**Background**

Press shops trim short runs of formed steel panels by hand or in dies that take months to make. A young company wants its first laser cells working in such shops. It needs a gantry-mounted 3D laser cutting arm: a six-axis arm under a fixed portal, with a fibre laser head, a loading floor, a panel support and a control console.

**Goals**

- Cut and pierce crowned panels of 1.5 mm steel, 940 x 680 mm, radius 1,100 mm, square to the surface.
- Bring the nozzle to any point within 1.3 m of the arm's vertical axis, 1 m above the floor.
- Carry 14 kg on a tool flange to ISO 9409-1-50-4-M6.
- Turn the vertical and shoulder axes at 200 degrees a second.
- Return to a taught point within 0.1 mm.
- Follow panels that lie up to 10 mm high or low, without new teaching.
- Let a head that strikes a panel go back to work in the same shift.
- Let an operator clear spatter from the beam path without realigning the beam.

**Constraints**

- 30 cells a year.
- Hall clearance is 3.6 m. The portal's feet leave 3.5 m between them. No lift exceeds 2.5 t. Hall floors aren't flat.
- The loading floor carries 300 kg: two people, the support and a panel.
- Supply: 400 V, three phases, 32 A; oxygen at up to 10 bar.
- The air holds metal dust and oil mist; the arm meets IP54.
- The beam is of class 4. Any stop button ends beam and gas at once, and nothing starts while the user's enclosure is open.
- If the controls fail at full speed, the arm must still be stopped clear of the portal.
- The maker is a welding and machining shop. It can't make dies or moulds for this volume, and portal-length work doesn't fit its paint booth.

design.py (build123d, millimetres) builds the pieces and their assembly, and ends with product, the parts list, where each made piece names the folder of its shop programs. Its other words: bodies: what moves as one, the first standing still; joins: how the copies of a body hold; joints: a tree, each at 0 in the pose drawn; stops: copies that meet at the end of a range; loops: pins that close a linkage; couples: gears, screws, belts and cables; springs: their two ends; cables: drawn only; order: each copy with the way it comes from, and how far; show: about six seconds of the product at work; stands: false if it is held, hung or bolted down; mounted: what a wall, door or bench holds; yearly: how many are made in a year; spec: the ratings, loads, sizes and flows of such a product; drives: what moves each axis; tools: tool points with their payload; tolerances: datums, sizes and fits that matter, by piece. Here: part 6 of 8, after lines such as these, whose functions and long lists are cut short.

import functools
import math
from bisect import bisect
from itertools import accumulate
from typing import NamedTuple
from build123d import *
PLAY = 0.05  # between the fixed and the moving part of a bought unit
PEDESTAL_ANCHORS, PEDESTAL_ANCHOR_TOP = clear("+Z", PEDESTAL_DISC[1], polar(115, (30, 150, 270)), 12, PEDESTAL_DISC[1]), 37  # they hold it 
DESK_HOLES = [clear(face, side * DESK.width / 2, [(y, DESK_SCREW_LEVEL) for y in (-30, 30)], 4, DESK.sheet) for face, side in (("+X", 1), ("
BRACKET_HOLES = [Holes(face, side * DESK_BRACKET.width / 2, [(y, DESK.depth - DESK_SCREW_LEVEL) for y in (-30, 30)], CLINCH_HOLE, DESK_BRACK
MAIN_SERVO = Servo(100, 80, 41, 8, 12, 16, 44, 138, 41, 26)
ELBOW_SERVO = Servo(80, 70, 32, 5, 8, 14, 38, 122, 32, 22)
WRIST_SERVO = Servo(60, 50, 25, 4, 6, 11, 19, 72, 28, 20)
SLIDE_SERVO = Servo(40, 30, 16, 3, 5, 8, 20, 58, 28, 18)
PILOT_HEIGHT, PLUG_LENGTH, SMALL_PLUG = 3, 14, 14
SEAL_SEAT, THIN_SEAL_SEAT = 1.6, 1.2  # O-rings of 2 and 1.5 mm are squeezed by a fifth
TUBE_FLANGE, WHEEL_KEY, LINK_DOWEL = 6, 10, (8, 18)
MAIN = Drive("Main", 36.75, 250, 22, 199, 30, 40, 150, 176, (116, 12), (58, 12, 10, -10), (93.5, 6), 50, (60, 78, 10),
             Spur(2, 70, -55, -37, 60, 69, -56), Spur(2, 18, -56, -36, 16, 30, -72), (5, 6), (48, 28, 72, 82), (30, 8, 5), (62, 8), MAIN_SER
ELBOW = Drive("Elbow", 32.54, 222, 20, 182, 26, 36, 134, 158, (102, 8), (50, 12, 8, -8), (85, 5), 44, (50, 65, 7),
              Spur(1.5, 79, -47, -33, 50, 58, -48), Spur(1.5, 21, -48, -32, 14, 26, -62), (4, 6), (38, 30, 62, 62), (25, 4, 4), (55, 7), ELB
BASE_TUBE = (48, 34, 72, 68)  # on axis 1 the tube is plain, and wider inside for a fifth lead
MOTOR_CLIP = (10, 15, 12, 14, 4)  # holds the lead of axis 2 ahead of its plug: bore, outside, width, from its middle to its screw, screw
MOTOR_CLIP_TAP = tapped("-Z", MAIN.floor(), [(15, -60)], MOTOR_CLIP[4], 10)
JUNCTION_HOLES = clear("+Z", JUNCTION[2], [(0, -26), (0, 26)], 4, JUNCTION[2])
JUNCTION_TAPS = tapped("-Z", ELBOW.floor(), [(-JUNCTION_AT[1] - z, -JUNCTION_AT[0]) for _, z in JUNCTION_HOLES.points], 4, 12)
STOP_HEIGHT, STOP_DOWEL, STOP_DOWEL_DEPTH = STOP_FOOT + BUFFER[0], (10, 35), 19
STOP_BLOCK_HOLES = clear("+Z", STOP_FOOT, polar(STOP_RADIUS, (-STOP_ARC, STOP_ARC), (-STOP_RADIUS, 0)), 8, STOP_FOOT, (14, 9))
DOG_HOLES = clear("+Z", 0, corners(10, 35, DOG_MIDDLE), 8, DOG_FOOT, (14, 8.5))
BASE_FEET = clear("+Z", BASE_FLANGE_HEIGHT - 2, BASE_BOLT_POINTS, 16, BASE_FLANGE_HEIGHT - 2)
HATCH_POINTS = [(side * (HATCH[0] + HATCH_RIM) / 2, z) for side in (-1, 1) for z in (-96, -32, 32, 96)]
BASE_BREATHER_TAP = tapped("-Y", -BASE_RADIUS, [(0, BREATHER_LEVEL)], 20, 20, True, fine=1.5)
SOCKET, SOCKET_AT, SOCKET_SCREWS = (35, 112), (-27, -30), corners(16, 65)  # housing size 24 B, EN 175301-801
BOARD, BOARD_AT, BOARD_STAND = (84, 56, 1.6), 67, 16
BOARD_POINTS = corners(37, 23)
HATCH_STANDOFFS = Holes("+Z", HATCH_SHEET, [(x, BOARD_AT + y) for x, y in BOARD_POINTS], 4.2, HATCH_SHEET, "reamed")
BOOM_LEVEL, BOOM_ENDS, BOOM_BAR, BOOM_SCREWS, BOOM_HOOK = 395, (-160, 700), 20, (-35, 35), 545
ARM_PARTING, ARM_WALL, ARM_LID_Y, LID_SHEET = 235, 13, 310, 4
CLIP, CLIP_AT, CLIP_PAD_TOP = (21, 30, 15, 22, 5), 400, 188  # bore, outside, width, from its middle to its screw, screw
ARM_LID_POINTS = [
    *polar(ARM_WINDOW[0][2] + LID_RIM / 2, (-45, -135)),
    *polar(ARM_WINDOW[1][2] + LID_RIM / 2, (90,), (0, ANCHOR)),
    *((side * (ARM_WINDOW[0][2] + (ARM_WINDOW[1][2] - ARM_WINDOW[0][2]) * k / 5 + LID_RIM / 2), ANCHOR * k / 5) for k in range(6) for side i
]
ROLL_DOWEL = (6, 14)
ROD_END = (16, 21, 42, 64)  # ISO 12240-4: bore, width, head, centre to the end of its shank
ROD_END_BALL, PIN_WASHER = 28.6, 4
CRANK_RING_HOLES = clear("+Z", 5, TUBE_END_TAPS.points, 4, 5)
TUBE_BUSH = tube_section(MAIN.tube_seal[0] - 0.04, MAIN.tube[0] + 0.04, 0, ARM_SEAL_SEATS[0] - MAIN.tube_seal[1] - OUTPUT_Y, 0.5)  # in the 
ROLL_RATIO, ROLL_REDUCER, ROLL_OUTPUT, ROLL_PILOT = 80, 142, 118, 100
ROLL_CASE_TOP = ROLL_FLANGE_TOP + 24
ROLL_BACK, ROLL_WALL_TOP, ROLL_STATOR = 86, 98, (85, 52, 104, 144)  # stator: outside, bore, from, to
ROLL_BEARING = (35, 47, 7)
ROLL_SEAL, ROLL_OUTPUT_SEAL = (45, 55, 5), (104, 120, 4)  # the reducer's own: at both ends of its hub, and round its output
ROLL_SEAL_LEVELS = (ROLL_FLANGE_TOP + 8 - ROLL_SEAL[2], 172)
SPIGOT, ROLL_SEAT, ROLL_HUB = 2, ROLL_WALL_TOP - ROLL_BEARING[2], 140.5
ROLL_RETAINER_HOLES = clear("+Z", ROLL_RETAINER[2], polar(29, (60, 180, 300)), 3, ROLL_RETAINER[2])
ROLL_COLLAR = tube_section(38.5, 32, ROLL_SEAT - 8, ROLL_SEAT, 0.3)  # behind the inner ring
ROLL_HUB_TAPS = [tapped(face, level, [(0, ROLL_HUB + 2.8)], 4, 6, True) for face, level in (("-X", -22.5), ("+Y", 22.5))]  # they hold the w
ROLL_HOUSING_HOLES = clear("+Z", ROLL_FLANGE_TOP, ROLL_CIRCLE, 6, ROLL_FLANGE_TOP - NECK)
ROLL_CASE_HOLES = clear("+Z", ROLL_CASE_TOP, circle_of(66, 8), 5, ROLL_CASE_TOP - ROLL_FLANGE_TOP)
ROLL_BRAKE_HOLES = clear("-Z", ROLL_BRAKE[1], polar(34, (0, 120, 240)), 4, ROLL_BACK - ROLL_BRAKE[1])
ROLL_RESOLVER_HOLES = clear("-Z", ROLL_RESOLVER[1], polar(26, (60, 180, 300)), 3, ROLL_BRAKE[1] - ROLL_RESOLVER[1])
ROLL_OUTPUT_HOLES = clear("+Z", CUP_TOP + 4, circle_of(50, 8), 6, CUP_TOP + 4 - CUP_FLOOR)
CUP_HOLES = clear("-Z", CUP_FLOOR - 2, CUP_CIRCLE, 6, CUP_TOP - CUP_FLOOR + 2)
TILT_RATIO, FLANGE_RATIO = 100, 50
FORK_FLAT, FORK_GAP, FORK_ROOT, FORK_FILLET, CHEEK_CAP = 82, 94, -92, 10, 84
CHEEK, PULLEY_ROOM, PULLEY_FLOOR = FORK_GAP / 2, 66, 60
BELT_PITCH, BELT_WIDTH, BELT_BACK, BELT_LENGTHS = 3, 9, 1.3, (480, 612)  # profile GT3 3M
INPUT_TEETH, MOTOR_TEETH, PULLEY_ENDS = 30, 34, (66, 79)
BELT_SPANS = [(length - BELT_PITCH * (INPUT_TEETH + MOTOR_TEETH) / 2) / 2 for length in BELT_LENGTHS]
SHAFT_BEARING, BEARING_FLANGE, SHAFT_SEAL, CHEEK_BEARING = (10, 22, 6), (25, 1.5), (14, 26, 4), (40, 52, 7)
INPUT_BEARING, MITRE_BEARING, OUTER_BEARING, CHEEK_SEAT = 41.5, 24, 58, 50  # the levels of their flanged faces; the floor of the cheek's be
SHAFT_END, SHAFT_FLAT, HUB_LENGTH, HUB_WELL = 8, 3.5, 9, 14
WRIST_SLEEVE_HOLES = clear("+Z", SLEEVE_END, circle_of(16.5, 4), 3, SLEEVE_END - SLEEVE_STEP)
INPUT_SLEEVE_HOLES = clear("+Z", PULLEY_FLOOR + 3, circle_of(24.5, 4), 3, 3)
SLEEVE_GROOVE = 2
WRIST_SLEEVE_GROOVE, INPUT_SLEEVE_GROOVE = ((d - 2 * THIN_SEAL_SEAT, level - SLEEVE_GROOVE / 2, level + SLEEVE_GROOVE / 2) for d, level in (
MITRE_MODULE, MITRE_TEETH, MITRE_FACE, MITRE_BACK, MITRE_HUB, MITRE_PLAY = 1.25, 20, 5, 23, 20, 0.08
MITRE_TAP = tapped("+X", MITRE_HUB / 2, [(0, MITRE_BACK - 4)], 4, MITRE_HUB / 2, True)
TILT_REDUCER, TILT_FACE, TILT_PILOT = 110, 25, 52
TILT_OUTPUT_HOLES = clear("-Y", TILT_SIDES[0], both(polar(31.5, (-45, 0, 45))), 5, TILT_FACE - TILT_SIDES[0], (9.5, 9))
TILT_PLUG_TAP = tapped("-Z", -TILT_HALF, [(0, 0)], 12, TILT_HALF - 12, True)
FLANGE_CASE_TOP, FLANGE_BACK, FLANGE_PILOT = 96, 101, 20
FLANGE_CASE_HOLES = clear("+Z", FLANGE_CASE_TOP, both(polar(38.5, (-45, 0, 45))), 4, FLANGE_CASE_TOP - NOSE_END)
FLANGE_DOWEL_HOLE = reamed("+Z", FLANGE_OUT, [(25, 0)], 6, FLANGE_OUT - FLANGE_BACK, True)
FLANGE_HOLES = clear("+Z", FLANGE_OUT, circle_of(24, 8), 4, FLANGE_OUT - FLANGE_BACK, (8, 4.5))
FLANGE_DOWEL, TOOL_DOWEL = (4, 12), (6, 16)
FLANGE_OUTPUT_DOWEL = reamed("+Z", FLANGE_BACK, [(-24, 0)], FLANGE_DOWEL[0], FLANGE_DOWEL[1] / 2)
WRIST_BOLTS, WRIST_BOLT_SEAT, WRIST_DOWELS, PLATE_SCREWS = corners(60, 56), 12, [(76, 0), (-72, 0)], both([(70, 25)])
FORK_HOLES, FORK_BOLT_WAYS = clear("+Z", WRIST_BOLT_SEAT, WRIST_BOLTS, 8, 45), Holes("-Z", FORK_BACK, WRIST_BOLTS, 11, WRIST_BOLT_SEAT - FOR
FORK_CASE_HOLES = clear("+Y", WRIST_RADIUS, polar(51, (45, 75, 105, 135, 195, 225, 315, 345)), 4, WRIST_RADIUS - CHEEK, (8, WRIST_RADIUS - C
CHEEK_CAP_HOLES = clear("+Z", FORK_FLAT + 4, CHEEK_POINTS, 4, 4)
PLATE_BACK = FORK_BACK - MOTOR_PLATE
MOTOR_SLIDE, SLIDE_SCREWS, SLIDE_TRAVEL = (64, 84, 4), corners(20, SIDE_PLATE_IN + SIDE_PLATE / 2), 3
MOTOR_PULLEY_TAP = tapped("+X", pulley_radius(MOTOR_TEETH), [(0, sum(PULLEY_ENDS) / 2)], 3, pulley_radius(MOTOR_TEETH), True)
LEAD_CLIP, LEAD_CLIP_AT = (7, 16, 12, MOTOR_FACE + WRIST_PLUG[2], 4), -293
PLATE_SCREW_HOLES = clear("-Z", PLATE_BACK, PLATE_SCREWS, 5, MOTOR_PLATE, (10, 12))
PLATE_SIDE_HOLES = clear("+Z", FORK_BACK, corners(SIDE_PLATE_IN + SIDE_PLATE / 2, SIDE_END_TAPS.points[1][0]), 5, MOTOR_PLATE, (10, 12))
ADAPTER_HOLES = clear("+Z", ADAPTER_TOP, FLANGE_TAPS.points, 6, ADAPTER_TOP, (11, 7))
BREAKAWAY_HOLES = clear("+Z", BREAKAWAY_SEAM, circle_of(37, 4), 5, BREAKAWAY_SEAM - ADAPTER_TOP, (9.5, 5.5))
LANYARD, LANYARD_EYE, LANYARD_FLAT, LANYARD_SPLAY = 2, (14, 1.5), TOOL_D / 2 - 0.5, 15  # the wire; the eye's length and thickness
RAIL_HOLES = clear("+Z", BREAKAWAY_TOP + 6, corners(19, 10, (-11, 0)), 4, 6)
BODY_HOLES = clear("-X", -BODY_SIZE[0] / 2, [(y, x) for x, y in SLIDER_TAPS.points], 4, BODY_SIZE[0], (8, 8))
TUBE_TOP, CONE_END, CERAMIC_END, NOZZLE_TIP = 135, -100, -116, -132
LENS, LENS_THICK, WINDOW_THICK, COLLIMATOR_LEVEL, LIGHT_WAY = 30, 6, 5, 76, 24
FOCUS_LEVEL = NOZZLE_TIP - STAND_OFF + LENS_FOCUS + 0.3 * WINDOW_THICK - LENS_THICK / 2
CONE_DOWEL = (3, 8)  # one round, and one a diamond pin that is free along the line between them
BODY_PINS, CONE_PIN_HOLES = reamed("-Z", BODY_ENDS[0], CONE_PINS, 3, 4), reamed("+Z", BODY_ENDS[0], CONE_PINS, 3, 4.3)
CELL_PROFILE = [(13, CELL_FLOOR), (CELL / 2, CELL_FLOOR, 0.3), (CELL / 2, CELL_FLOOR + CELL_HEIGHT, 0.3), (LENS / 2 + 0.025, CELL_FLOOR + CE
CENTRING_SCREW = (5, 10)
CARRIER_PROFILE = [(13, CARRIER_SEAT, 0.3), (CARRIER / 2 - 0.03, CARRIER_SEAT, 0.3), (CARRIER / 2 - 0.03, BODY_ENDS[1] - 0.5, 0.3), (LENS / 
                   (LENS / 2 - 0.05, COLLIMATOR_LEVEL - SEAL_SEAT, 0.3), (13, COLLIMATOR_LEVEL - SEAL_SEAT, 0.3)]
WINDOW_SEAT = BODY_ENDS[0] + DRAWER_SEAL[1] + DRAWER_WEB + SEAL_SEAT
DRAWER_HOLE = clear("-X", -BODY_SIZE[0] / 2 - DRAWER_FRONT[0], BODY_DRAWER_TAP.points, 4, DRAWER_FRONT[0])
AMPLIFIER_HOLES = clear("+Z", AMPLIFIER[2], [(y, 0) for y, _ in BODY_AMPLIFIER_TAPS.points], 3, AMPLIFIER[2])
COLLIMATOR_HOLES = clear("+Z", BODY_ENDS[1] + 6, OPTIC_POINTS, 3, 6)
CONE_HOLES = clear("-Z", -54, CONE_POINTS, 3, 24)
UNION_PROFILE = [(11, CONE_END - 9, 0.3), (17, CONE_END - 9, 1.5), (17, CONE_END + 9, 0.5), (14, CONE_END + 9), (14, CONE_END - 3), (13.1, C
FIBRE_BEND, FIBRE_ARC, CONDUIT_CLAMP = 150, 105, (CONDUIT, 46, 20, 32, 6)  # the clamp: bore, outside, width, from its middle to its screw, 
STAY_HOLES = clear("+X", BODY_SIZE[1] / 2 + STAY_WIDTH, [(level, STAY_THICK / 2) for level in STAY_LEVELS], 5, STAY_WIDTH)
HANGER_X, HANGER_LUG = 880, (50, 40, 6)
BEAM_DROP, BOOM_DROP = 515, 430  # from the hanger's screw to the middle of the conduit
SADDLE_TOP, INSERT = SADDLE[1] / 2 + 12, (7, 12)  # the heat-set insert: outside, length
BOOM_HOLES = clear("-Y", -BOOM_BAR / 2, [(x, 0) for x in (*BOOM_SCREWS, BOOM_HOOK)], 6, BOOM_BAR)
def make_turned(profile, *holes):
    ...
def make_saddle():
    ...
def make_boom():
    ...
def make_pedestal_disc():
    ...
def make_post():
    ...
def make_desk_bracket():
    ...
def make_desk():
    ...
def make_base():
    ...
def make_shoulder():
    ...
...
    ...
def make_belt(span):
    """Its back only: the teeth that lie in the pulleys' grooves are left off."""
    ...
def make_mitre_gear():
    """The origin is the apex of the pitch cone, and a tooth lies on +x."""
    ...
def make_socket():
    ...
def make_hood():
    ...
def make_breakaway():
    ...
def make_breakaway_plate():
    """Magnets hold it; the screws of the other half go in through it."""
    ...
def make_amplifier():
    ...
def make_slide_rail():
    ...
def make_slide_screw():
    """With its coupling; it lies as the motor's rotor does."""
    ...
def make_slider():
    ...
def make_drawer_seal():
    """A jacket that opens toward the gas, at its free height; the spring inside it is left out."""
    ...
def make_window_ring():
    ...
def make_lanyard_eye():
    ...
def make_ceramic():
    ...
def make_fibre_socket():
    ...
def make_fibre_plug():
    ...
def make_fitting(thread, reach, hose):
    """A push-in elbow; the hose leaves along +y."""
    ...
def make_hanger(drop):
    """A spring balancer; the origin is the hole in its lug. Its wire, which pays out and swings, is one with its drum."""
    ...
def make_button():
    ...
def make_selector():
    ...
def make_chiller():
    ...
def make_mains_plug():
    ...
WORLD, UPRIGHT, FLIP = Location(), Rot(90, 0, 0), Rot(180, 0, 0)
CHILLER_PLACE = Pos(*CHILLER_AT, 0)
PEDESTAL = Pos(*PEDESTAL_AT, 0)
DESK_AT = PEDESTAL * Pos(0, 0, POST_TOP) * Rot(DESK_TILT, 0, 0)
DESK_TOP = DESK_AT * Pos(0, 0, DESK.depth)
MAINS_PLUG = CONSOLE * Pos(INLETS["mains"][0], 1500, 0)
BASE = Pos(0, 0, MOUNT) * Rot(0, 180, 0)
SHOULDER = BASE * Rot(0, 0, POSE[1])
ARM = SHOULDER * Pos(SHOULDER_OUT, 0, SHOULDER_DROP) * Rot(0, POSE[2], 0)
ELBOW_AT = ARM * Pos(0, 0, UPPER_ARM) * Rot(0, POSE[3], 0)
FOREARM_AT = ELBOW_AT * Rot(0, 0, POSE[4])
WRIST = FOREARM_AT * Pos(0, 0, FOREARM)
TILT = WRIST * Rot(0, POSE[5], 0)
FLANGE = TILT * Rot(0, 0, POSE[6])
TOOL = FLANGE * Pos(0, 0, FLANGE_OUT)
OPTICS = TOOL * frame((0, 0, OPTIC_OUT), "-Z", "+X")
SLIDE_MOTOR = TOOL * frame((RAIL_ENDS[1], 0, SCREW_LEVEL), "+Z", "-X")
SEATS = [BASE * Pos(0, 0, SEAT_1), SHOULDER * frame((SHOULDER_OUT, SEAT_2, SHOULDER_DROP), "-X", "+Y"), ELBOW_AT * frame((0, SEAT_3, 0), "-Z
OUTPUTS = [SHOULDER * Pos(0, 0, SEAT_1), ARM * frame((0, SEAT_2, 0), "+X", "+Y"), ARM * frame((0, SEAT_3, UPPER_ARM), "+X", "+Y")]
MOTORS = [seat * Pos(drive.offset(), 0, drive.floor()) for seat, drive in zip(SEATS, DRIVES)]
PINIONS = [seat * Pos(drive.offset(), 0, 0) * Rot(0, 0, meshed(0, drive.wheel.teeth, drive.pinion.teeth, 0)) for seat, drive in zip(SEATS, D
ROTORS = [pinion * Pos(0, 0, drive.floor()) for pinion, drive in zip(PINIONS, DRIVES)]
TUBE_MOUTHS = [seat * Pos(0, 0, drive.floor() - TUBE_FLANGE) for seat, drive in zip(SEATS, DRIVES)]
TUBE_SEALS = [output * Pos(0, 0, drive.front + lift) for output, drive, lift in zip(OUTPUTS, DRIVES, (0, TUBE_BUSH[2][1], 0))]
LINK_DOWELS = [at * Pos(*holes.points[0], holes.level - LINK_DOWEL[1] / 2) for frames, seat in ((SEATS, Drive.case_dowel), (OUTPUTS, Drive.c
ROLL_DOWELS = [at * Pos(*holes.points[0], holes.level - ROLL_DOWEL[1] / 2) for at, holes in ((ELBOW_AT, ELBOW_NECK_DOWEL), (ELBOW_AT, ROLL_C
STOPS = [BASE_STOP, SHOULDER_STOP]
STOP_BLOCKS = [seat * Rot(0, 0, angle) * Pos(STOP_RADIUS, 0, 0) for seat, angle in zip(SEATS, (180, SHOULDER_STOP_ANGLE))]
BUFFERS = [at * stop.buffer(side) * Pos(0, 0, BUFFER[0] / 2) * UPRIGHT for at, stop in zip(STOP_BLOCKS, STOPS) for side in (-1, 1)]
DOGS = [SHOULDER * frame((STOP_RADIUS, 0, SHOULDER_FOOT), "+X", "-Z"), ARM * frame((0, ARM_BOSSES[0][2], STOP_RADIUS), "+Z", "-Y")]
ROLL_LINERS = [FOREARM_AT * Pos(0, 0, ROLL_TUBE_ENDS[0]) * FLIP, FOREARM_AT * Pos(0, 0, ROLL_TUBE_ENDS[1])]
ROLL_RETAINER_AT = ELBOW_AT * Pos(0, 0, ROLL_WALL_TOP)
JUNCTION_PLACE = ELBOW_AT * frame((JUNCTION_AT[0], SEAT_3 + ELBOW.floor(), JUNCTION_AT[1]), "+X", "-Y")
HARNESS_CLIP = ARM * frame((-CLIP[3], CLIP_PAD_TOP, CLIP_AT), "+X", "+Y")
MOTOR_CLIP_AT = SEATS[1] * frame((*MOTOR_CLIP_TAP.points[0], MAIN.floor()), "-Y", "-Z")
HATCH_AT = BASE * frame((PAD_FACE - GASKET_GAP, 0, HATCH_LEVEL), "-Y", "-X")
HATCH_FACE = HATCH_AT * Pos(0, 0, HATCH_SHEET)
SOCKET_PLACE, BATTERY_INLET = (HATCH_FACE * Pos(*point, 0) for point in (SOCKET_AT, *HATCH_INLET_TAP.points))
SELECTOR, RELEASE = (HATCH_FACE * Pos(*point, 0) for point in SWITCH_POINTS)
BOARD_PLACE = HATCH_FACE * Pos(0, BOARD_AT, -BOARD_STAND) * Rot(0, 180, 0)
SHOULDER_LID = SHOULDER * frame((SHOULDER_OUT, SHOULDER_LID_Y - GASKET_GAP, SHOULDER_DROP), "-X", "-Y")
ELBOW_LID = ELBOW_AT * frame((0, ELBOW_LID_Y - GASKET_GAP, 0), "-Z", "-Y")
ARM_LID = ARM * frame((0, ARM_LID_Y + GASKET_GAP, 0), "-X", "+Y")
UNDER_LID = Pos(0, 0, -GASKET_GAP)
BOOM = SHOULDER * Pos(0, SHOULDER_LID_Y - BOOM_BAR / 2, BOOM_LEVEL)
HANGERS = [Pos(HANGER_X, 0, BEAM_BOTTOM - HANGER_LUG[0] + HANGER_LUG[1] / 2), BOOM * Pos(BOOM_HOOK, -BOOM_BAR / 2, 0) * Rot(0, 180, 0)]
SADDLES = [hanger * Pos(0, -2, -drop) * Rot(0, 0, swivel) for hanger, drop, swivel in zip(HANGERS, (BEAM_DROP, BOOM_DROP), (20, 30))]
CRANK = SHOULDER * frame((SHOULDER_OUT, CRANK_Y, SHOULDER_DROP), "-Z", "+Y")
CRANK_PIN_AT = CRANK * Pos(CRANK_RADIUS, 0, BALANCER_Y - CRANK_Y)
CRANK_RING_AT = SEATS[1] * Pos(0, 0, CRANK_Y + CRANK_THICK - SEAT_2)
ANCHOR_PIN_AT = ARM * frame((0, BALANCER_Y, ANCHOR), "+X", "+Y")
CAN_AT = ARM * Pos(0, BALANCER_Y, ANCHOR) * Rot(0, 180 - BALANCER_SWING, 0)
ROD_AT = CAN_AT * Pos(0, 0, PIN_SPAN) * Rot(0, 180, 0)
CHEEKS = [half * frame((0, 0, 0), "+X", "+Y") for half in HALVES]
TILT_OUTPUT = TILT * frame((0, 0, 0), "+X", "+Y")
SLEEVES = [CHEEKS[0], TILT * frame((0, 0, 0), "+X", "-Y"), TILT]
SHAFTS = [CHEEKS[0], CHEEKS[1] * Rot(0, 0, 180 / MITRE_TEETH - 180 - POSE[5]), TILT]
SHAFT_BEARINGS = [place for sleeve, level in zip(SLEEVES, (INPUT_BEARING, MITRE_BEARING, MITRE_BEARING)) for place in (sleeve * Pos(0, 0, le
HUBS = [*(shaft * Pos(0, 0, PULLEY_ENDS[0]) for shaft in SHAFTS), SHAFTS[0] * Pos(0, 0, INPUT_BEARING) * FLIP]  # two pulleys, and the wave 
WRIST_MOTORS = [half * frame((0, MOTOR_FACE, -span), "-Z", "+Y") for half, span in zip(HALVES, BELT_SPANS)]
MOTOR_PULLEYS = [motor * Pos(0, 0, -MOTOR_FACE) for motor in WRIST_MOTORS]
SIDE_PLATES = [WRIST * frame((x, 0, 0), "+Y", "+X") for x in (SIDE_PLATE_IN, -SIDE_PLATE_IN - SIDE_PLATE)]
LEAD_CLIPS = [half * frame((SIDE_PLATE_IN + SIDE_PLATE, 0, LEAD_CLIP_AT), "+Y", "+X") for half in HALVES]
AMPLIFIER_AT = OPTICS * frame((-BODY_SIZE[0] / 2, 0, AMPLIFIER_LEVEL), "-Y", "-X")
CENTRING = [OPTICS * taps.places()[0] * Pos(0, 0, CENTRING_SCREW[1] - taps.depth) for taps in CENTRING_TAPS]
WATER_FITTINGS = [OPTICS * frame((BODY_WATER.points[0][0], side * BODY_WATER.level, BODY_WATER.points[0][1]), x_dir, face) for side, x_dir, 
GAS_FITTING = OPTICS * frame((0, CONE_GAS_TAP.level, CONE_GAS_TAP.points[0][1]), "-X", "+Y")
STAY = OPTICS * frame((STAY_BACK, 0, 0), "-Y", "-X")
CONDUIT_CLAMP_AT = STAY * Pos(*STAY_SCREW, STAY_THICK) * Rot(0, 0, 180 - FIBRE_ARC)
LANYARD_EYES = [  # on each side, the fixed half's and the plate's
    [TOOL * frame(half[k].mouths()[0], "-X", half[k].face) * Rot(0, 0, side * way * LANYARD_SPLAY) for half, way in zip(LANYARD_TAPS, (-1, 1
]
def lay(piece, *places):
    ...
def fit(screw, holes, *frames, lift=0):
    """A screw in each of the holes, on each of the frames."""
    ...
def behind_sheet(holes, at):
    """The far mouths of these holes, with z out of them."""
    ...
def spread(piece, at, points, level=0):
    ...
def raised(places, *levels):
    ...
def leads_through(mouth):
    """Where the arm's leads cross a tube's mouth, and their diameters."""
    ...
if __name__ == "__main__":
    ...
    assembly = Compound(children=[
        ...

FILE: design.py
        MAINS_PLUG * make_mains_plug(),  # Mains plug-1
        CHILLER_PLACE * make_chiller(),  # Chiller-1
        PEDESTAL * make_pedestal_disc(),  # Pedestal disc-1
        *spread(make_floor_anchor(12, 0, PEDESTAL_ANCHOR_TOP), PEDESTAL, PEDESTAL_ANCHORS.points, 0),  # Pedestal anchor

        *fit(ring(24, 13, 0, 2.5), PEDESTAL_ANCHORS, PEDESTAL),  # Pedestal washer
        *fit(nut(12), PEDESTAL_ANCHORS, PEDESTAL, lift=2.5),  # Pedestal nut
        PEDESTAL * make_post(),  # Post-1
        DESK_AT * make_desk_bracket(),  # Desk bracket-1
        *lay(clinch_nut(), *(place for holes in BRACKET_HOLES for place in behind_sheet(holes, DESK_AT))),  # Desk nut
        DESK_TOP * FLIP * make_desk(),  # Desk-1
        *[screw for holes in DESK_HOLES for screw in fit(button_screw(4, 8), holes, DESK_TOP * FLIP)],  # Desk screw

        BASE * make_base(),  # Base-1
        *fit(cap_screw(16, 60), BASE_FEET, BASE, lift=3),  # Base bolt
        *fit(ring(30, 17, 0, 3), BASE_FEET, BASE),  # Base washer
        *fit(make_breather(), BASE_BREATHER_TAP, BASE, lift=-1),  # Breather
        STOP_BLOCKS[0] * make_stop_block(),  # Stop block-1
        STOP_BLOCKS[1] * make_shoulder_stop(),  # Shoulder stop-1
        *fit(cap_screw(8, 25), STOP_BLOCK_HOLES, *STOP_BLOCKS),  # Stop screw
        *lay(dowel(*STOP_DOWEL), *(at * Pos(x, y, -STOP_DOWEL_DEPTH) for at, stop in zip(STOP_BLOCKS, STOPS) for x, y in stop.dowel_holes().points)),  # Stop dowel
        *lay(make_buffer(), *BUFFERS),  # Buffer
        *lay(make_stop_dog(), *DOGS),  # Stop dog
        *fit(cap_screw(8, 20), DOG_HOLES, *DOGS),  # Dog screw
        *lay(diamond_pin(*LINK_DOWEL), *LINK_DOWELS),  # Link dowel
        HATCH_AT * UNDER_LID * make_hatch_gasket(),  # Hatch gasket-1
        HATCH_AT * make_hatch(),  # Hatch-1
        *spread(button_screw(5, 12), HATCH_FACE, HATCH_POINTS),  # Hatch screw
        SOCKET_PLACE * make_socket(),  # Socket-1
        SOCKET_PLACE * make_hood(),  # Hood-1
        *spread(button_screw(4, 8), SOCKET_PLACE, SOCKET_SCREWS, 4),  # Socket screw
        SELECTOR * make_selector(),  # Brake selector-1
        RELEASE * make_button(),  # Release button-1
        BATTERY_INLET * make_battery_inlet(),  # Battery inlet-1
        *fit(blind_standoff(), HATCH_STANDOFFS, HATCH_AT, lift=-BOARD_STAND),  # Standoff
        BOARD_PLACE * make_brake_board(),  # Brake board-1
        *spread(cap_screw(3, 8), BOARD_PLACE, BOARD_POINTS, BOARD[2]),  # Board screw

        *lay(make_reducer_case(MAIN), *SEATS[:2]),  # Main reducer case
        *lay(make_reducer_carrier(MAIN), *OUTPUTS[:2]),  # Main reducer carrier
        *lay(make_reducer_input(MAIN), *SEATS[:2]),  # Main reducer input
        *lay(make_main_bearing(MAIN), *raised(SEATS[:2], *main_bearing_levels(MAIN))),  # Main reducer bearing
        *lay(make_reducer_seal(MAIN), *SEATS[:2]),  # Main reducer seal
        *fit(cap_screw(10, 45), MAIN.case_holes(), *SEATS[:2]),  # Main case screw
        *fit(cap_screw(10, 70), MAIN.output_holes(), *OUTPUTS[:2]),  # Main output screw
        *lay(make_wheel(MAIN), *SEATS[:2]),  # Main wheel
        *lay(inner_ring(MAIN.bearing), *raised(SEATS[:2], MAIN.wheel.z_hub - MAIN.bearing[2])),  # Main inner ring
        *lay(outer_ring(MAIN.bearing), *raised(SEATS[:2], MAIN.wheel.z_hub - MAIN.bearing[2])),  # Main outer ring
        *lay(make_gear_case(MAIN, MOTOR_CLIP_TAP), *SEATS[:2]),  # Main gear case
        *fit(cap_screw(6, 60), MAIN.gear_case_holes(), *SEATS[:2]),  # Main gear case screw
        SEATS[0] * make_base_tube(),  # Base tube-1
        SEATS[1] * make_main_tube(),  # Main tube-1
        *fit(cap_screw(5, 12), MAIN.tube_holes(), *SEATS[:2]),  # Main tube screw
        *lay(make_tube_seal(MAIN), *TUBE_SEALS[:2]),  # Main tube seal
        *fit(dowel(6, 14), MAIN.dowel_holes(), *SEATS[:2], lift=-14),  # Main tube dowel
        *fit(set_screw(8, 10), MAIN.plug_tap(), *SEATS[:2]),  # Main grease plug
        *lay(o_ring(MAIN_SERVO.pilot - 4, 2), *raised(MOTORS[:2], PILOT_HEIGHT + SEAL_SEAT / 2)),  # Main motor seal
        TUBE_MOUTHS[0] * make_grip(BASE_TUBE[1], leads_through(TUBE_MOUTHS[0])),  # Base grip-1
        TUBE_MOUTHS[1] * make_grip(MAIN.tube[1], leads_through(TUBE_MOUTHS[1])),  # Shoulder grip-1
        *lay(make_stator(MAIN_SERVO), *MOTORS[:2]),  # Main stator
        *lay(make_rotor(MAIN_SERVO), *ROTORS[:2]),  # Main rotor
        *lay(make_brake(MAIN_SERVO), *MOTORS[:2]),  # Main brake
        *lay(make_resolver(MAIN_SERVO), *MOTORS[:2]),  # Main resolver
        *lay(make_pinion(MAIN), *PINIONS[:2]),  # Main pinion
        *fit(set_screw(*MAIN.set_screw), MAIN.pinion_tap(), *PINIONS[:2], lift=-1),  # Main pinion screw
        *fit(cap_screw(8, 25), MAIN_SERVO.holes(), *MOTORS[:2]),  # Main motor screw

        SHOULDER * make_shoulder(),  # Shoulder-1
        SHOULDER_LID * UNDER_LID * make_shoulder_gasket(),  # Shoulder gasket-1
        SHOULDER_LID * make_shoulder_lid(),  # Shoulder lid-1
        *fit(cap_screw(5, 16), lid_holes(MAIN), SHOULDER_LID),  # Shoulder lid screw
        BOOM * make_boom(),  # Boom-1
        *fit(cap_screw(6, 30), BOOM_HOLES._replace(points=BOOM_HOLES.points[:2]), BOOM),  # Boom screw
        HANGERS[0] * make_hanger(BEAM_DROP),  # Beam hanger-1
        HANGERS[1] * make_hanger(BOOM_DROP),  # Boom hanger-1
        HANGERS[0] * Pos(0, -4, 0) * UPRIGHT * cap_screw(6, 20),  # Beam hanger screw-1
        HANGERS[1] * Pos(0, -4, 0) * UPRIGHT * cap_screw(6, 35),  # Boom hanger screw-1
        *lay(lock_nut(), *(hanger * Pos(0, y, 0) * UPRIGHT * FLIP for hanger, y in zip(HANGERS, (HANGER_LUG[2], BOOM_BAR)))),  # Hanger nut
        *lay(make_saddle(), *SADDLES),  # Saddle
        *lay(ring(INSERT[0], 6, -INSERT[1], 0), *raised(SADDLES, SADDLE_TOP)),  # Saddle insert

        ARM * make_upper_arm(),  # Upper arm-1
        OUTPUTS[1] * Pos(0, 0, MAIN.front) * make_turned(TUBE_BUSH),  # Tube bush-1
        MOTOR_CLIP_AT * make_clip(*MOTOR_CLIP),  # Motor clip-1
        MOTOR_CLIP_AT * Pos(0, 0, 2) * cap_screw(4, 10),  # Motor clip screw-1
        HARNESS_CLIP * make_clip(*CLIP),  # Harness clip-1
        HARNESS_CLIP * Pos(0, 0, 2) * cap_screw(5, 10),  # Clip screw-1
        ARM_LID * UNDER_LID * make_arm_gasket(),  # Arm gasket-1
        ARM_LID * make_arm_lid(),  # Arm lid-1
        *spread(button_screw(5, 16), ARM_LID, ARM_LID_POINTS, LID_SHEET),  # Arm lid screw
        CRANK * make_crank(),  # Crank-1
        CRANK_RING_AT * make_crank_ring(),  # Crank ring-1
        *fit(cap_screw(4, 16), CRANK_RING_HOLES, CRANK_RING_AT),  # Crank screw
        CRANK_PIN_AT * make_crank_pin(),  # Crank pin-1
        ANCHOR_PIN_AT * make_anchor_pin(),  # Anchor pin-1
        *lay(ring(21, 8.4, 0, PIN_WASHER), *raised([CRANK_PIN_AT, ANCHOR_PIN_AT], ROD_END[1] / 2)),  # Pin washer
        *lay(cap_screw(8, 16), *raised([CRANK_PIN_AT, ANCHOR_PIN_AT], ROD_END[1] / 2 + PIN_WASHER)),  # Pin screw
        *lay(make_rod_end(), ROD_AT, CAN_AT),  # Rod end
        *lay(make_rod_end_ball(), CRANK_PIN_AT, ANCHOR_PIN_AT),  # Rod end ball
        CAN_AT * make_spring_can(),  # Spring can-1
        CAN_AT * make_can_cap(),  # Can cap-1
        CAN_AT * make_can_gland(),  # Can gland-1
        ROD_AT * make_spring_rod(),  # Spring rod-1
        ROD_AT * make_piston(),  # Piston-1
        CAN_AT * Pos(0, 0, SPRING_START) * make_balancer_spring(),  # Balancer spring-1

        ELBOW_AT * make_elbow(),  # Elbow-1
        ELBOW_LID * UNDER_LID * make_elbow_gasket(),  # Elbow gasket-1
        ELBOW_LID * make_elbow_lid(),  # Elbow lid-1
        *fit(cap_screw(5, 16), lid_holes(ELBOW), ELBOW_LID),  # Elbow lid screw
        SEATS[2] * make_reducer_case(ELBOW),  # Elbow reducer case-1
        OUTPUTS[2] * make_reducer_carrier(ELBOW),  # Elbow reducer carrier-1
        SEATS[2] * make_reducer_input(ELBOW),  # Elbow reducer input-1
        *lay(make_main_bearing(ELBOW), *raised(SEATS[2:], *main_bearing_levels(ELBOW))),  # Elbow reducer bearing
        SEATS[2] * make_reducer_seal(ELBOW),  # Elbow reducer seal-1
        *fit(cap_screw(10, 40), ELBOW.case_holes(), SEATS[2]),  # Elbow case screw
        *fit(cap_screw(8, 60), ELBOW.output_holes(), OUTPUTS[2]),  # Elbow output screw
        SEATS[2] * make_wheel(ELBOW),  # Elbow wheel-1
        SEATS[2] * Pos(0, 0, ELBOW.wheel.z_hub - ELBOW.bearing[2]) * inner_ring(ELBOW.bearing),  # Elbow inner ring-1
        SEATS[2] * Pos(0, 0, ELBOW.wheel.z_hub - ELBOW.bearing[2]) * outer_ring(ELBOW.bearing),  # Elbow outer ring-1
        SEATS[2] * make_gear_case(ELBOW, JUNCTION_TAPS),  # Elbow gear case-1
        JUNCTION_PLACE * make_junction(),  # Junction-1
        *fit(cap_screw(4, 30), JUNCTION_HOLES, JUNCTION_PLACE),  # Junction screw
        *fit(cap_screw(5, 55), ELBOW.gear_case_holes(), SEATS[2]),  # Elbow gear case screw
        SEATS[2] * make_elbow_tube(),  # Elbow tube-1
        *fit(cap_screw(4, 12), ELBOW.tube_holes(), SEATS[2]),  # Elbow tube screw
        TUBE_SEALS[2] * make_tube_seal(ELBOW),  # Elbow tube seal-1
        *fit(dowel(6, 14), ELBOW.dowel_holes(), SEATS[2], lift=-14),  # Elbow tube dowel
        *fit(set_screw(8, 10), ELBOW.plug_tap(), SEATS[2]),  # Elbow grease plug
        MOTORS[2] * Pos(0, 0, PILOT_HEIGHT + SEAL_SEAT / 2) * o_ring(ELBOW_SERVO.pilot - 4, 2),  # Elbow motor seal-1
        TUBE_MOUTHS[2] * make_grip(ELBOW.tube[1], leads_through(TUBE_MOUTHS[2])),  # Elbow grip-1
        MOTORS[2] * make_stator(ELBOW_SERVO),  # Elbow stator-1
        ROTORS[2] * make_rotor(ELBOW_SERVO),  # Elbow rotor-1
        MOTORS[2] * make_brake(ELBOW_SERVO),  # Elbow brake-1
        MOTORS[2] * make_resolver(ELBOW_SERVO),  # Elbow resolver-1
        PINIONS[2] * make_pinion(ELBOW),  # Elbow pinion-1
        *fit(set_screw(*ELBOW.set_screw), ELBOW.pinion_tap(), PINIONS[2]),  # Elbow pinion screw
        *fit(cap_screw(5, 18), ELBOW_SERVO.holes(), MOTORS[2]),  # Elbow motor screw

        ELBOW_AT * make_roll_housing(),  # Roll housing-1
        *fit(cap_screw(6, 25), ROLL_HOUSING_HOLES, ELBOW_AT),  # Roll housing screw
        ELBOW_AT * make_roll_stator(),  # Roll stator-1
        ELBOW_AT * ring(ROLL_STATOR[1] - 1, 40, 108, ROLL_STATOR[3] - 4),  # Roll rotor-1
        ELBOW_AT * make_roll_shaft(),  # Roll shaft-1
        ELBOW_AT * Pos(0, 0, ROLL_SEAT) * inner_ring(ROLL_BEARING),  # Roll inner ring-1
        ELBOW_AT * Pos(0, 0, ROLL_SEAT) * outer_ring(ROLL_BEARING),  # Roll outer ring-1
        ROLL_RETAINER_AT * make_roll_retainer(),  # Roll retainer-1
        *fit(cap_screw(3, 10), ROLL_RETAINER_HOLES, ROLL_RETAINER_AT),  # Retainer screw
        ELBOW_AT * make_turned(ROLL_COLLAR),  # Roll collar-1
        *lay(diamond_pin(*ROLL_DOWEL), *ROLL_DOWELS),  # Roll dowel
        ELBOW_AT * make_roll_brake(),  # Roll brake-1
        ELBOW_AT * make_roll_brake_disc(),  # Roll brake disc-1
        *fit(cap_screw(4, 35), ROLL_BRAKE_HOLES, ELBOW_AT),  # Roll brake screw
        ELBOW_AT * make_roll_resolver(),  # Roll resolver-1
        ELBOW_AT * make_roll_resolver_rotor(),  # Roll resolver rotor-1
        *fit(cap_screw(3, 20), ROLL_RESOLVER_HOLES, ELBOW_AT),  # Roll resolver screw
        ELBOW_AT * make_roll_case(),  # Roll reducer case-1
        ELBOW_AT * make_cross_roller(),  # Cross roller-1
        *lay(make_roll_seal(ROLL_SEAL), ELBOW_AT * Pos(0, 0, ROLL_SEAL_LEVELS[0] + ROLL_SEAL[2]) * FLIP, FOREARM_AT * Pos(0, 0, ROLL_SEAL_LEVELS[1])),  # Roll hub seal
        ELBOW_AT * Pos(0, 0, ROLL_CASE_TOP - ROLL_OUTPUT_SEAL[2]) * make_roll_seal(ROLL_OUTPUT_SEAL),  # Roll output seal-1
        ELBOW_AT * make_wave_generator(),  # Wave generator-1
        *[screw for tap in ROLL_HUB_TAPS for screw in fit(set_screw(4, 5), tap, ELBOW_AT, lift=-0.52)],  # Generator screw
        FOREARM_AT * make_roll_output(),  # Roll reducer output-1
        *fit(cap_screw(5, 35), ROLL_CASE_HOLES, ELBOW_AT),  # Roll case screw
        FOREARM_AT * make_forearm_cup(),  # Forearm cup-1
        FOREARM_AT * make_roll_tube(),  # Roll tube-1
        *lay(make_roll_liner(), *ROLL_LINERS),  # Roll liner
        *fit(cap_screw(6, 25), ROLL_OUTPUT_HOLES, FOREARM_AT),  # Roll output screw
        *fit(cap_screw(6, 25), CUP_HOLES, FOREARM_AT),  # Cup screw
        FOREARM_AT * make_forearm(),  # Forearm-1

        WRIST * make_fork(),  # Fork-1
        WRIST * make_motor_plate(),  # Motor plate-1
        *spread(dowel(6, 50), WRIST, WRIST_DOWELS, PLATE_BACK - 9),  # Wrist dowel
        *fit(cap_screw(5, 30), PLATE_SCREW_HOLES, WRIST),  # Plate screw
        *fit(cap_screw(8, 180), FORK_HOLES, WRIST),  # Wrist bolt
        *lay(make_side_plate(), *SIDE_PLATES),  # Side plate
        *fit(cap_screw(5, 30), PLATE_SIDE_HOLES, WRIST),  # Side plate screw
        *lay(make_clip(*LEAD_CLIP), *LEAD_CLIPS),  # Lead clip
        *lay(cap_screw(4, 10), *raised(LEAD_CLIPS, 2)),  # Lead clip screw
        *lay(make_stator(WRIST_SERVO), *WRIST_MOTORS),  # Wrist stator
        *lay(make_rotor(WRIST_SERVO), *WRIST_MOTORS),  # Wrist rotor
        *lay(make_brake(WRIST_SERVO), *WRIST_MOTORS),  # Wrist brake
        *lay(make_resolver(WRIST_SERVO), *WRIST_MOTORS),  # Wrist resolver
        *fit(cap_screw(4, 10), WRIST_SERVO.holes(), *WRIST_MOTORS),  # Wrist motor screw
        *lay(make_motor_slide(), *WRIST_MOTORS),  # Motor slide
        *[screw for motor in WRIST_MOTORS for screw in spread(button_screw(4, 10), motor, SLIDE_SCREWS, MOTOR_SLIDE[2])],  # Tension screw
        *lay(make_motor_pulley(), *MOTOR_PULLEYS),  # Motor pulley
        *fit(set_screw(3, 8), MOTOR_PULLEY_TAP, *MOTOR_PULLEYS, lift=WRIST_SERVO.shaft / 2 - 1 + 8 - MOTOR_PULLEY_TAP.level),  # Pulley screw
        *lay(make_input_pulley(), *HUBS[:2]),  # Input pulley
        CHEEKS[0] * make_belt(BELT_SPANS[0]),  # Tilt belt-1
        CHEEKS[1] * make_belt(BELT_SPANS[1]),  # Flange belt-1
        SLEEVES[0] * make_input_sleeve(),  # Input sleeve-1
        *fit(cap_screw(3, 8), INPUT_SLEEVE_HOLES, SLEEVES[0]),  # Input sleeve screw
        SHAFTS[0] * make_input_shaft(),  # Input shaft-1
        *lay(make_wrist_sleeve(), *SLEEVES[1:]),  # Wrist sleeve
        *fit(cap_screw(3, 25), WRIST_SLEEVE_HOLES, *SLEEVES[1:]),  # Wrist sleeve screw
        SLEEVES[0] * Pos(0, 0, INPUT_SLEEVE_GROOVE[1] + SLEEVE_GROOVE / 2) * o_ring(37, 1.5),  # Input sleeve seal-1
        *lay(o_ring(25, 1.5), *raised(SLEEVES[1:], WRIST_SLEEVE_GROOVE[1] + SLEEVE_GROOVE / 2)),  # Wrist sleeve seal
        *lay(make_mitre_shaft(), *SHAFTS[1:]),  # Mitre shaft
        *lay(inner_ring(SHAFT_BEARING), *SHAFT_BEARINGS),  # Shaft inner ring
        *lay(flanged_ring(), *SHAFT_BEARINGS),  # Shaft outer ring
        *lay(make_lip_seal(SHAFT_SEAL[1], SHAFT_SEAL[0], OUTER_BEARING, OUTER_BEARING + SHAFT_SEAL[2]), *SLEEVES[:2]),  # Shaft seal
        *lay(make_mitre_gear(), *SHAFTS[1:]),  # Mitre gear
        *lay(ring(14, SHAFT_END, MITRE_BACK, MITRE_BEARING), *SHAFTS[1:]),  # Mitre shim
        *fit(set_screw(4, 6), MITRE_TAP, *SHAFTS[1:], lift=SHAFT_FLAT + 6 - MITRE_TAP.level),  # Mitre screw
        *lay(ring(12, 4.3, 0, 1), *raised(HUBS, HUB_LENGTH)),  # Hub washer
        *lay(button_screw(4, 8), *raised(HUBS, HUB_LENGTH + 1)),  # Hub screw
        CHEEKS[1] * Pos(0, 0, CHEEK_SEAT) * inner_ring(CHEEK_BEARING),  # Cheek inner ring-1
        CHEEKS[1] * Pos(0, 0, CHEEK_SEAT) * outer_ring(CHEEK_BEARING),  # Cheek outer ring-1
        *lay(o_ring(PULLEY_ROOM, 1.5), *raised(CHEEKS, FORK_FLAT - THIN_SEAL_SEAT / 2)),  # Cap seal
        *lay(make_cheek_cap(), *CHEEKS),  # Cheek cap
        *fit(button_screw(4, 10), CHEEK_CAP_HOLES, *CHEEKS),  # Cheek screw
        CHEEKS[0] * make_tilt_case(),  # Tilt reducer case-1
        CHEEKS[0] * ring(92, 76 + 2 * PLAY, TILT_FACE + 2, CHEEK - 6),  # Tilt cross roller-1
        HUBS[3] * make_wrist_generator(TILT_PILOT),  # Tilt wave generator-1
        TILT_OUTPUT * make_tilt_output(),  # Tilt reducer output-1
        *fit(cap_screw(4, 25), FORK_CASE_HOLES, WRIST),  # Tilt case screw
        *fit(cap_screw(5, 70), TILT_OUTPUT_HOLES, TILT),  # Tilt output screw
        TILT * make_tilting_body(),  # Tilting body-1
        *fit(set_screw(12, 12), TILT_PLUG_TAP, TILT, lift=-1),  # Wrist oil plug
        TILT * make_flange_case(),  # Flange reducer case-1
        TILT * ring(69, 58 + 2 * PLAY, 84, FLANGE_CASE_TOP),  # Flange cross roller-1
        HUBS[2] * make_wrist_generator(54),  # Flange wave generator-1
        FLANGE * make_flange_output(),  # Flange reducer output-1
        *fit(cap_screw(4, 40), FLANGE_CASE_HOLES, TILT),  # Flange case screw
        *fit(diamond_pin(*FLANGE_DOWEL), FLANGE_OUTPUT_DOWEL, FLANGE, lift=-FLANGE_OUTPUT_DOWEL.depth),  # Flange dowel
        FLANGE * make_tool_flange(),  # Tool flange-1
        *fit(cap_screw(4, 12), FLANGE_HOLES, FLANGE),  # Flange screw

        TOOL * make_tool_adapter(),  # Tool adapter-1
        *spread(diamond_pin(*TOOL_DOWEL), TOOL, FLANGE_DOWEL_HOLE.points, -TOOL_DOWEL[1] / 2),  # Tool dowel
        *fit(cap_screw(6, 30), ADAPTER_HOLES, TOOL),  # Adapter screw
        TOOL * make_breakaway(),  # Breakaway-1
        TOOL * make_breakaway_plate(),  # Breakaway plate-1

        *fit(cap_screw(5, 12), BREAKAWAY_HOLES, TOOL),  # Breakaway screw
        *lay(make_lanyard_eye(), *LANYARD_EYES[0], *LANYARD_EYES[1]),  # Lanyard eye
        *lay(button_screw(5, 10), *raised(LANYARD_EYES[0] + LANYARD_EYES[1], LANYARD_EYE[1])),  # Lanyard screw
        TOOL * make_slide_rail(),  # Slide rail-1
        SLIDE_MOTOR * make_slide_screw(),  # Slide screw-1
        TOOL * make_slider(),  # Slider-1
        *fit(cap_screw(4, 12), RAIL_HOLES, TOOL),  # Slide rail screw
        SLIDE_MOTOR * make_stator(SLIDE_SERVO),  # Slide stator-1
        SLIDE_MOTOR * make_rotor(SLIDE_SERVO),  # Slide rotor-1
        SLIDE_MOTOR * make_brake(SLIDE_SERVO),  # Slide brake-1
        SLIDE_MOTOR * make_resolver(SLIDE_SERVO),  # Slide resolver-1
        *fit(cap_screw(3, 10), SLIDE_SERVO.holes(), SLIDE_MOTOR),  # Slide motor screw
        OPTICS * make_head_body(),  # Head body-1
        *fit(cap_screw(4, 55), BODY_HOLES, OPTICS),  # Head screw
        OPTICS * ring(LENS, 0, FOCUS_LEVEL, FOCUS_LEVEL + LENS_THICK),  # Focus lens-1
        OPTICS * make_turned(CELL_PROFILE),  # Lens cell-1
        *lay(set_screw(*CENTRING_SCREW), *CENTRING[:2]),  # Centring screw
        *lay(spring_plunger(), *CENTRING[2:]),  # Spring plunger
        OPTICS * make_window_drawer(),  # Window drawer-1
        *fit(knurled_screw(), DRAWER_HOLE, OPTICS),  # Drawer screw
        AMPLIFIER_AT * make_amplifier(),  # Amplifier-1
        *fit(cap_screw(3, 20), AMPLIFIER_HOLES, AMPLIFIER_AT),  # Amplifier screw
        OPTICS * BODY_PINS.places()[0] * Pos(0, 0, -BODY_PINS.depth) * dowel(*CONE_DOWEL),  # Cone dowel-1
        OPTICS * BODY_PINS.places()[1] * Pos(0, 0, -BODY_PINS.depth) * Rot(0, 0, 90) * diamond_pin(*CONE_DOWEL),  # Cone diamond pin-1
        OPTICS * make_turned(CARRIER_PROFILE),  # Lens carrier-1
        OPTICS * ring(LENS, 0, COLLIMATOR_LEVEL, COLLIMATOR_LEVEL + LENS_THICK),  # Collimator lens-1
        OPTICS * ring(LENS, 0, WINDOW_SEAT, WINDOW_SEAT + WINDOW_THICK),  # Protective window-1
        OPTICS * Pos(0, 0, WINDOW_SEAT + WINDOW_THICK) * make_window_ring(),  # Window ring-1
        OPTICS * make_drawer_seal(),  # Drawer seal-1
        *lay(o_ring(25, 2), *raised([OPTICS], COLLIMATOR_LEVEL - SEAL_SEAT / 2, WINDOW_SEAT - SEAL_SEAT / 2)),  # Optic seal
        OPTICS * make_collimator_tube(),  # Collimator tube-1
        *fit(cap_screw(3, 12), COLLIMATOR_HOLES, OPTICS),  # Collimator screw
        OPTICS * Pos(0, 0, TUBE_TOP) * focus_nut(),  # Focus nut-1
        OPTICS * make_fibre_socket(),  # Fibre socket-1
        OPTICS * make_fibre_plug(),  # Fibre plug-1
        OPTICS * make_nozzle_cone(),  # Nozzle cone-1
        *fit(cap_screw(3, 30), CONE_HOLES, OPTICS),  # Cone screw
        OPTICS * Pos(0, 0, CONE_END + THIN_SEAL_SEAT / 2) * o_ring(15, 1.5),  # Ceramic seal-1
        OPTICS * make_ceramic(),  # Ceramic ring-1
        OPTICS * make_turned(UNION_PROFILE),  # Union nut-1
        OPTICS * make_nozzle(),  # Nozzle-1
        *lay(make_fitting(5, 4, 6), *WATER_FITTINGS),  # Water fitting
        GAS_FITTING * make_fitting(10, 8, 8),  # Gas fitting-1
        STAY * make_conduit_stay(),  # Conduit stay-1
        *fit(cap_screw(5, 30), STAY_HOLES, STAY),  # Stay screw
        CONDUIT_CLAMP_AT * make_clip(*CONDUIT_CLAMP),  # Conduit clamp-1
        CONDUIT_CLAMP_AT * Pos(0, 0, 2) * cap_screw(6, 12),  # Conduit clamp screw-1
    ])

# ---------------------------------------------------------------- what each piece is

S235, DC01, C45, ALLOY, CASE_HARDENING = "mild steel S235", "steel DC01", "steel C45", "alloy steel 42CrMo4", "case-hardening steel 16MnCr5"
WEAR_STEEL = "wear steel 450 HB"
A356, AL_6061, AL_7075, AL_5052 = "aluminium A356", "aluminium 6061-T6", "aluminium 7075-T6", "aluminium 5052-H32"
BLACK, DARK_GREY, YELLOW, GREY, DARK_PLASTIC = "#2b2729 paint", "#3d3835 paint", "#e6b41e paint", "#9a9da2 paint", "#1c1c1e plastic"


def made(material, finish, *names):
    return {name: {"folder": name.lower().replace(" ", "_"), "material": material, "finish": finish} for name in names}


def standard(size, *names):
    listed_size = size.startswith(("ISO", "BEARING", "ORING", "CLINCH", "INSERT", "FOOT"))
    return {name: {"bought": size} if listed_size else {"bought": size, "finish": "steel"} for name in names}


def bought(sold_as, finish, grams, **more):
    """The parts of one bought unit, each with its mass."""
    return {name: {"bought": sold_as, "finish": finish, "grams": mass, **more} for name, mass in grams.items()}


def on_axis(*threads):
    return [{"male": male, "d": d, "pitch": pitch, "from": [0, 0, start], "to": [0, 0, end]} for d, pitch, start, end, male in threads]


def servo_parts(name, rating, *grams):
    return bought(f"AC servo motor {rating}, with 24 V brake and resolver", "#1c1c1e paint", dict(zip((f"{name} {part}" for part in ("stator", "rotor", "brake", "resolver")), grams)))


def reducer_parts(drive, size, *grams):
    parts = (f"{drive.name} reducer {part}" for part in ("case", "carrier", "input", "bearing", "seal"))
    return bought(f"hollow cycloidal reducer {size}, ratio {drive.ratio}", "steel", dict(zip(parts, grams)))


def rings(sold_as, *names):
    return standard(sold_as, *(f"{name} {side} ring" for name in names for side in ("inner", "outer")))


PIECES = {
    **made(S235, BLACK, "Foot plate", "Column face", "Column front", "Column back", "Hand cover", "Inner wing", "Outer wing", "Diaphragm", "Slope plate", "Joint plate", "Conduit eye", "Bottom flange", "Web", "Rung", "Rib",
           "End plate", "Top plate", "Arm plate", "Hanger lug", "Side rail", "Rail cap", "Cross rail", "Platform leg", "Foot tab", "Stand leg", "Long rail", "Short rail",
           "Stand foot",
           "Plinth rail", "Plinth tie", "Rack post", "Pedestal disc", "Post"),
    **made(S235, DARK_GREY, "Deck"),
    **made(S235, "blackened steel", "Foot pad", "Platform pad", "Setting block", "Buffer"),
    **made(S235, YELLOW, "Boom"),
    **made(AL_5052, "white paint", "Sign"),
    **made(DC01, BLACK, "Console floor", "Left side", "Right side", "Frame bar", "Shelf", "Console roof", "Door", "Flap", "Fascia", "Console back", "Desk bracket", "Desk"),
    **made(A356, YELLOW, "Base", "Shoulder", "Upper arm", "Elbow", "Forearm"),
    **made("PA12", YELLOW, "Shoulder lid", "Elbow lid"),
    **made("PA12", DARK_PLASTIC, "Saddle", "Eye liner"),
    **made(AL_5052, YELLOW, "Arm lid"),
    **made(AL_5052, BLACK, "Hatch", "Motor lid", "Conduit stay"),
    **made("foam", "black rubber", "Hatch gasket", "Shoulder gasket", "Arm gasket", "Elbow gasket", "Motor gasket"),
    **made("FR4", "green plastic", "Brake board"),
    **made(CASE_HARDENING, "steel", "Main wheel", "Main pinion", "Elbow wheel", "Elbow pinion"),
    **made(AL_6061, "aluminium", "Main gear case", "Elbow gear case", "Roll housing", "Tool adapter", "Side plate", "Head body", "Lens cell", "Window drawer", "Lens carrier", "Collimator tube", "Nozzle cone", "Piston"),
    **made(AL_6061, YELLOW, "Forearm cup", "Motor plate"),
    **made(AL_6061, GREY, "Fork", "Cheek cap"),
    **made(AL_7075, GREY, "Tilting body"),
    **made(ALLOY, "steel", "Main tube", "Crank", "Crank pin", "Anchor pin", "Spring rod", "Roll shaft", "Input shaft", "Mitre shaft", "Tool flange"),
    **made(WEAR_STEEL, "steel", "Stop block", "Shoulder stop", "Stop dog"),
    **made(C45, "steel", "Can cap", "Base tube", "Elbow tube", "Roll tube", "Roll collar", "Crank ring", "Input sleeve", "Wrist sleeve"),
    **made(S235, "steel", "Spring can", "Roll retainer", "Motor slide"),
    **made("phosphor bronze", "bronze", "Can gland", "Tube bush"),
    **made("spring steel", "blackened steel", "Balancer spring"),
    **made("brass C360", "brass", "Union nut"),
    **made("copper", "copper", "Nozzle"),

    **standard("ISO4026 M24x150", "Foot screw"), **standard("ISO4026 M16x110", "Platform screw"), **standard("ISO4026 M12x12", "Wrist oil plug"),
    **standard("ISO4026 M8x10", "Main grease plug", "Elbow grease plug"), **standard("ISO4026 M5x10", "Centring screw"), **standard("ISO4026 M3x8", "Pulley screw"),
    **standard("ISO4026 M5x6", "Main pinion screw"), **standard("ISO4026 M4x6", "Elbow pinion screw", "Mitre screw"), **standard("ISO4026 M4x5", "Generator screw"),
    **standard("ISO4032 M24", "Foot nut"), **standard("ISO4032 M20", "Beam nut", "Anchor nut"), **standard("ISO4032 M16", "Platform nut"),
    **standard("ISO4032 M6", "Rail nut"), **standard("ISO4032 M4", "Monitor nut", "Switch nut"), **standard("ISO7040 M6", "Hanger nut", "Earth nut"), **standard("CLINCH M4", "Back nut", "Desk nut"),
    **standard("chemical anchor rod M20x260", "Floor anchor"), **standard("bearing lock nut KM4, M20x1", "Focus nut"),
    **standard("chemical anchor rod M12x130", "Pedestal anchor"), **standard("ISO7089 M12", "Pedestal washer"), **standard("ISO4032 M12", "Pedestal nut"),
    **standard("blind self-clinching standoff M3x16", "Standoff"), **standard("INSERT M6x12", "Saddle insert"), **standard("flat knurled screw DIN 653 M4x10", "Drawer screw"), **standard("spring plunger M5, 15 N", "Spring plunger"),
    **standard("ISO4017 M20x80", "Beam bolt"), **standard("ISO7089 M20", "Beam washer", "Anchor washer"), **standard("ISO7089 M16", "Base washer"),
    **standard("heavy washer DIN 7349, 8.4x21x4", "Pin washer"), **standard("large washer DIN 9021, 4.3x12", "Hub washer"), **standard("shim DIN 988 8x14x1, picked to set the mesh", "Mitre shim"),
    **standard("ISO2338 16x50", "Beam dowel"), **standard("ISO2338 6x50", "Wrist dowel"), **standard("ISO2338 6x14", "Main tube dowel", "Elbow tube dowel"),
    **standard("ISO2338 12x30", "Base dowel"), **standard("ISO2338 10x35", "Stop dowel"), **standard("ISO2338 3x8", "Cone dowel"),
    **{name: {"bought": f"straight diamond locating pin {d} x {length}, hardened and ground steel, p6 press shank", "finish": "steel"}
       for name, (d, length) in (("Link dowel", LINK_DOWEL), ("Roll dowel", ROLL_DOWEL), ("Flange dowel", FLANGE_DOWEL), ("Tool dowel", TOOL_DOWEL), ("Cone diamond pin", CONE_DOWEL))},
    **standard("ISO7380 M4x8", "Desk screw", "Back screw", "Socket screw", "Hub screw"), **standard("ISO7380 M4x10", "Cheek screw", "Tension screw"), **standard("ISO7380 M4x12", "Monitor screw", "Switch screw"),
    **standard("ISO7380 M5x10", "Lanyard screw"), **standard("ISO7380 M5x12", "Hatch screw", "Motor lid screw"), **standard("ISO7380 M5x16", "Arm lid screw"), **standard("ISO7380 M6x12", "Rail screw", "Cover screw"),
    **standard("ISO4762 M3x8", "Board screw", "Input sleeve screw"), **standard("ISO4762 M3x10", "Retainer screw", "Slide motor screw"), **standard("ISO4762 M3x12", "Collimator screw"),
    **standard("ISO4762 M3x20", "Roll resolver screw", "Amplifier screw"), **standard("ISO4762 M3x25", "Wrist sleeve screw"), **standard("ISO4762 M3x30", "Cone screw"),
    **standard("ISO4762 M4x10", "Wrist motor screw", "Lead clip screw", "Motor clip screw"), **standard("ISO4762 M4x12", "Cam screw", "Elbow tube screw", "Flange screw", "Slide rail screw"),
    **standard("ISO4762 M4x16", "Crank screw"), **standard("ISO4762 M4x25", "Tilt case screw"), **standard("ISO4762 M4x30", "Junction screw"), **standard("ISO4762 M4x40", "Flange case screw"),
    **standard("ISO4762 M4x35", "Roll brake screw"), **standard("ISO4762 M4x55", "Head screw"),
    **standard("ISO4762 M5x10", "Clip screw"), **standard("ISO4762 M5x12", "Main tube screw", "Breakaway screw"), **standard("ISO4762 M5x16", "Height controller screw", "Shoulder lid screw", "Elbow lid screw"),
    **standard("ISO4762 M5x18", "Elbow motor screw"), **standard("ISO4762 M5x30", "Plate screw", "Side plate screw", "Stay screw"), **standard("ISO4762 M5x70", "Tilt output screw"),
    **standard("ISO4762 M5x35", "Roll case screw"), **standard("ISO4762 M5x55", "Elbow gear case screw"),
    **standard("ISO4762 M6x12", "Cooler screw", "Gas unit screw", "Source screw", "Conduit clamp screw"), **standard("ISO4762 M6x14", "Unit screw"), **standard("ISO4762 M6x20", "Beam hanger screw"),
    **standard("ISO4762 M6x25", "Roll housing screw", "Roll output screw", "Cup screw"), **standard("ISO4762 M6x30", "Boom screw", "Adapter screw"), **standard("ISO4762 M6x35", "Boom hanger screw"),
    **standard("ISO4762 M6x60", "Main gear case screw"), **standard("ISO4762 M8x20", "Dog screw"),
    **standard("ISO4762 M8x16", "Pin screw", "Stand screw"), **standard("ISO4762 M8x25", "Main motor screw", "Stop screw"), **standard("ISO4762 M8x60", "Elbow output screw"), **standard("ISO4762 M8x180", "Wrist bolt"),
    **standard("ISO4762 M10x40", "Elbow case screw"), **standard("ISO4762 M10x45", "Main case screw"), **standard("ISO4762 M10x70", "Main output screw"),
    **standard("ISO4762 M16x60", "Base bolt"), **standard("ORING 25x2", "Optic seal"), **standard("ORING 15x1.5", "Ceramic seal"), **standard("ORING 66x1.5", "Cap seal"),
    **standard("ORING 76x2", "Main motor seal"), **standard("ORING 66x2", "Elbow motor seal"), **standard("ORING 37x1.5", "Input sleeve seal"), **standard("ORING 25x1.5", "Wrist sleeve seal"),
    **rings("ball bearing 6812-2RS C3, 60x78x10", "Main"), **rings("ball bearing 6810-2RS C3, 50x65x7", "Elbow"), **rings("ball bearing 6807-2RS C3, 35x47x7", "Roll"),
    **rings("ball bearing 6808-2RS, 40x52x7", "Cheek"), **rings("flanged ball bearing F6900, 10x22x6", "Shaft"),

    **reducer_parts(MAIN, "RV-120C", 8700, 8200, 600, 800, 60),
    **reducer_parts(ELBOW, "RV-50C", 6500, 6300, 430, 620, 50),
    **bought(f"sealed hollow strain wave reducer SHG-32-2UH, ratio {ROLL_RATIO}, greased by its maker", "steel",
             {"Roll reducer case": 950, "Cross roller": 350, "Wave generator": 500, "Roll reducer output": 1300, "Roll hub seal": 6, "Roll output seal": 14}),
    **bought(f"flat strain wave reducer, size 25, ratio {TILT_RATIO}, 47 N m rated and 110 peak", "steel", {"Tilt reducer case": 560, "Tilt cross roller": 220, "Tilt wave generator": 150, "Tilt reducer output": 310}),
    **bought(f"strain wave reducer CSD-25, ratio {FLANGE_RATIO}, 27 N m rated and 69 peak", "steel", {"Flange reducer case": 640, "Flange cross roller": 100, "Flange wave generator": 160, "Flange reducer output": 340}),
    **servo_parts("Main", "400 V 3 kW 9.5 N m 5000 rpm", 5600, 2300, 1500, 400),
    **servo_parts("Elbow", "400 V 1.5 kW 4.8 N m 6000 rpm", 2900, 1100, 700, 200),
    **servo_parts("Wrist", "400 V 400 W 1.3 N m 6500 rpm", 850, 330, 320, 100),
    **servo_parts("Slide", "400 V 100 W 0.32 N m 5000 rpm", 330, 130, 150, 50),
    **bought("frameless servo motor 400 V 600 W 1.8 N m 4500 rpm", "steel", {"Roll stator": 850, "Roll rotor": 250}),
    **bought("spring-applied brake 24 V 11 W 2 N m", "steel", {"Roll brake": 420, "Roll brake disc": 80}),
    **bought("hollow-shaft resolver 7 V 10 kHz", "steel", {"Roll resolver": 150, "Roll resolver rotor": 50}),
    **bought(f"hardened and ground mitre gear, module {MITRE_MODULE}, {MITRE_TEETH} teeth", "blackened steel", {"Mitre gear": 28}),
    **bought(f"toothed pulley 3M-9, {INPUT_TEETH} teeth, bore 8 with flat", "aluminium", {"Input pulley": 19}),
    **bought(f"toothed pulley 3M-9, {MOTOR_TEETH} teeth, bore 11", "aluminium", {"Motor pulley": 25}),
    **bought(f"toothed belt {BELT_LENGTHS[0]}-3M-9", "black rubber", {"Tilt belt": 11}, material="rubber NBR"),
    **bought(f"toothed belt {BELT_LENGTHS[1]}-3M-9", "black rubber", {"Flange belt": 14}, material="rubber NBR"),
    **bought("non-shrink cement grout for machine bases, 60 MPa", "#77756f paint", {"Grout": 75000}),
    **bought("rod end ISO 12240-4, 16 mm, female M16", "zinc steel", {"Rod end": 190, "Rod end ball": 40}),
    **bought("shaft seal 14x26x4 NBR", "black rubber", {"Shaft seal": 2}, material="rubber NBR"),
    **bought("shaft seal 48x62x8 NBR", "black rubber", {"Main tube seal": 14}, material="rubber NBR"),
    **bought("shaft seal 38x55x7 NBR", "black rubber", {"Elbow tube seal": 12}, material="rubber NBR"),
    **bought("slit grommet with strain relief, 34 mm, five leads", "black rubber", {"Base grip": 10}, material="rubber NBR"),
    **bought("slit grommet with strain relief, 28 mm, four leads", "black rubber", {"Shoulder grip": 11}, material="rubber NBR"),
    **bought("slit grommet with strain relief, 30 mm, four leads", "black rubber", {"Elbow grip": 8}, material="rubber NBR"),
    **bought("push-on tube end bush 25 mm, polyamide", DARK_PLASTIC, {"Roll liner": 4}),
    **bought("junction block with three pairs of keyed hybrid sockets and plugs, 630 V 10 A", DARK_PLASTIC, {"Junction": 120}),
    **bought("rubber-lined cable clamp DIN 3016, 7 mm", "zinc steel", {"Lead clip": 7}),
    **bought("rubber-lined cable clamp DIN 3016, 10 mm", "zinc steel", {"Motor clip": 8}),
    **bought("rubber-lined cable clamp DIN 3016, 21 mm", "zinc steel", {"Harness clip": 18}),
    **bought("rubber-lined pipe clamp DIN 3016, 40 mm", "blackened steel", {"Conduit clamp": 40}),
    **bought("pressure vent M20x1.5", DARK_PLASTIC, {"Breather": 35}),
    **bought("heavy-duty connector size 24 B with hood and locking lever: four modules of 6 poles 830 V 16 A, two of 25 poles 50 V 4 A", BLACK, {"Socket": 380, "Hood": 480}),
    **bought("panel socket M12x1 with cap, two poles, 24 V 4 A", "nickel", {"Battery inlet": 18}),
    **bought("rotary selector switch 22 mm, 6 positions, 24 V 2 A", DARK_PLASTIC, {"Brake selector": 45}),
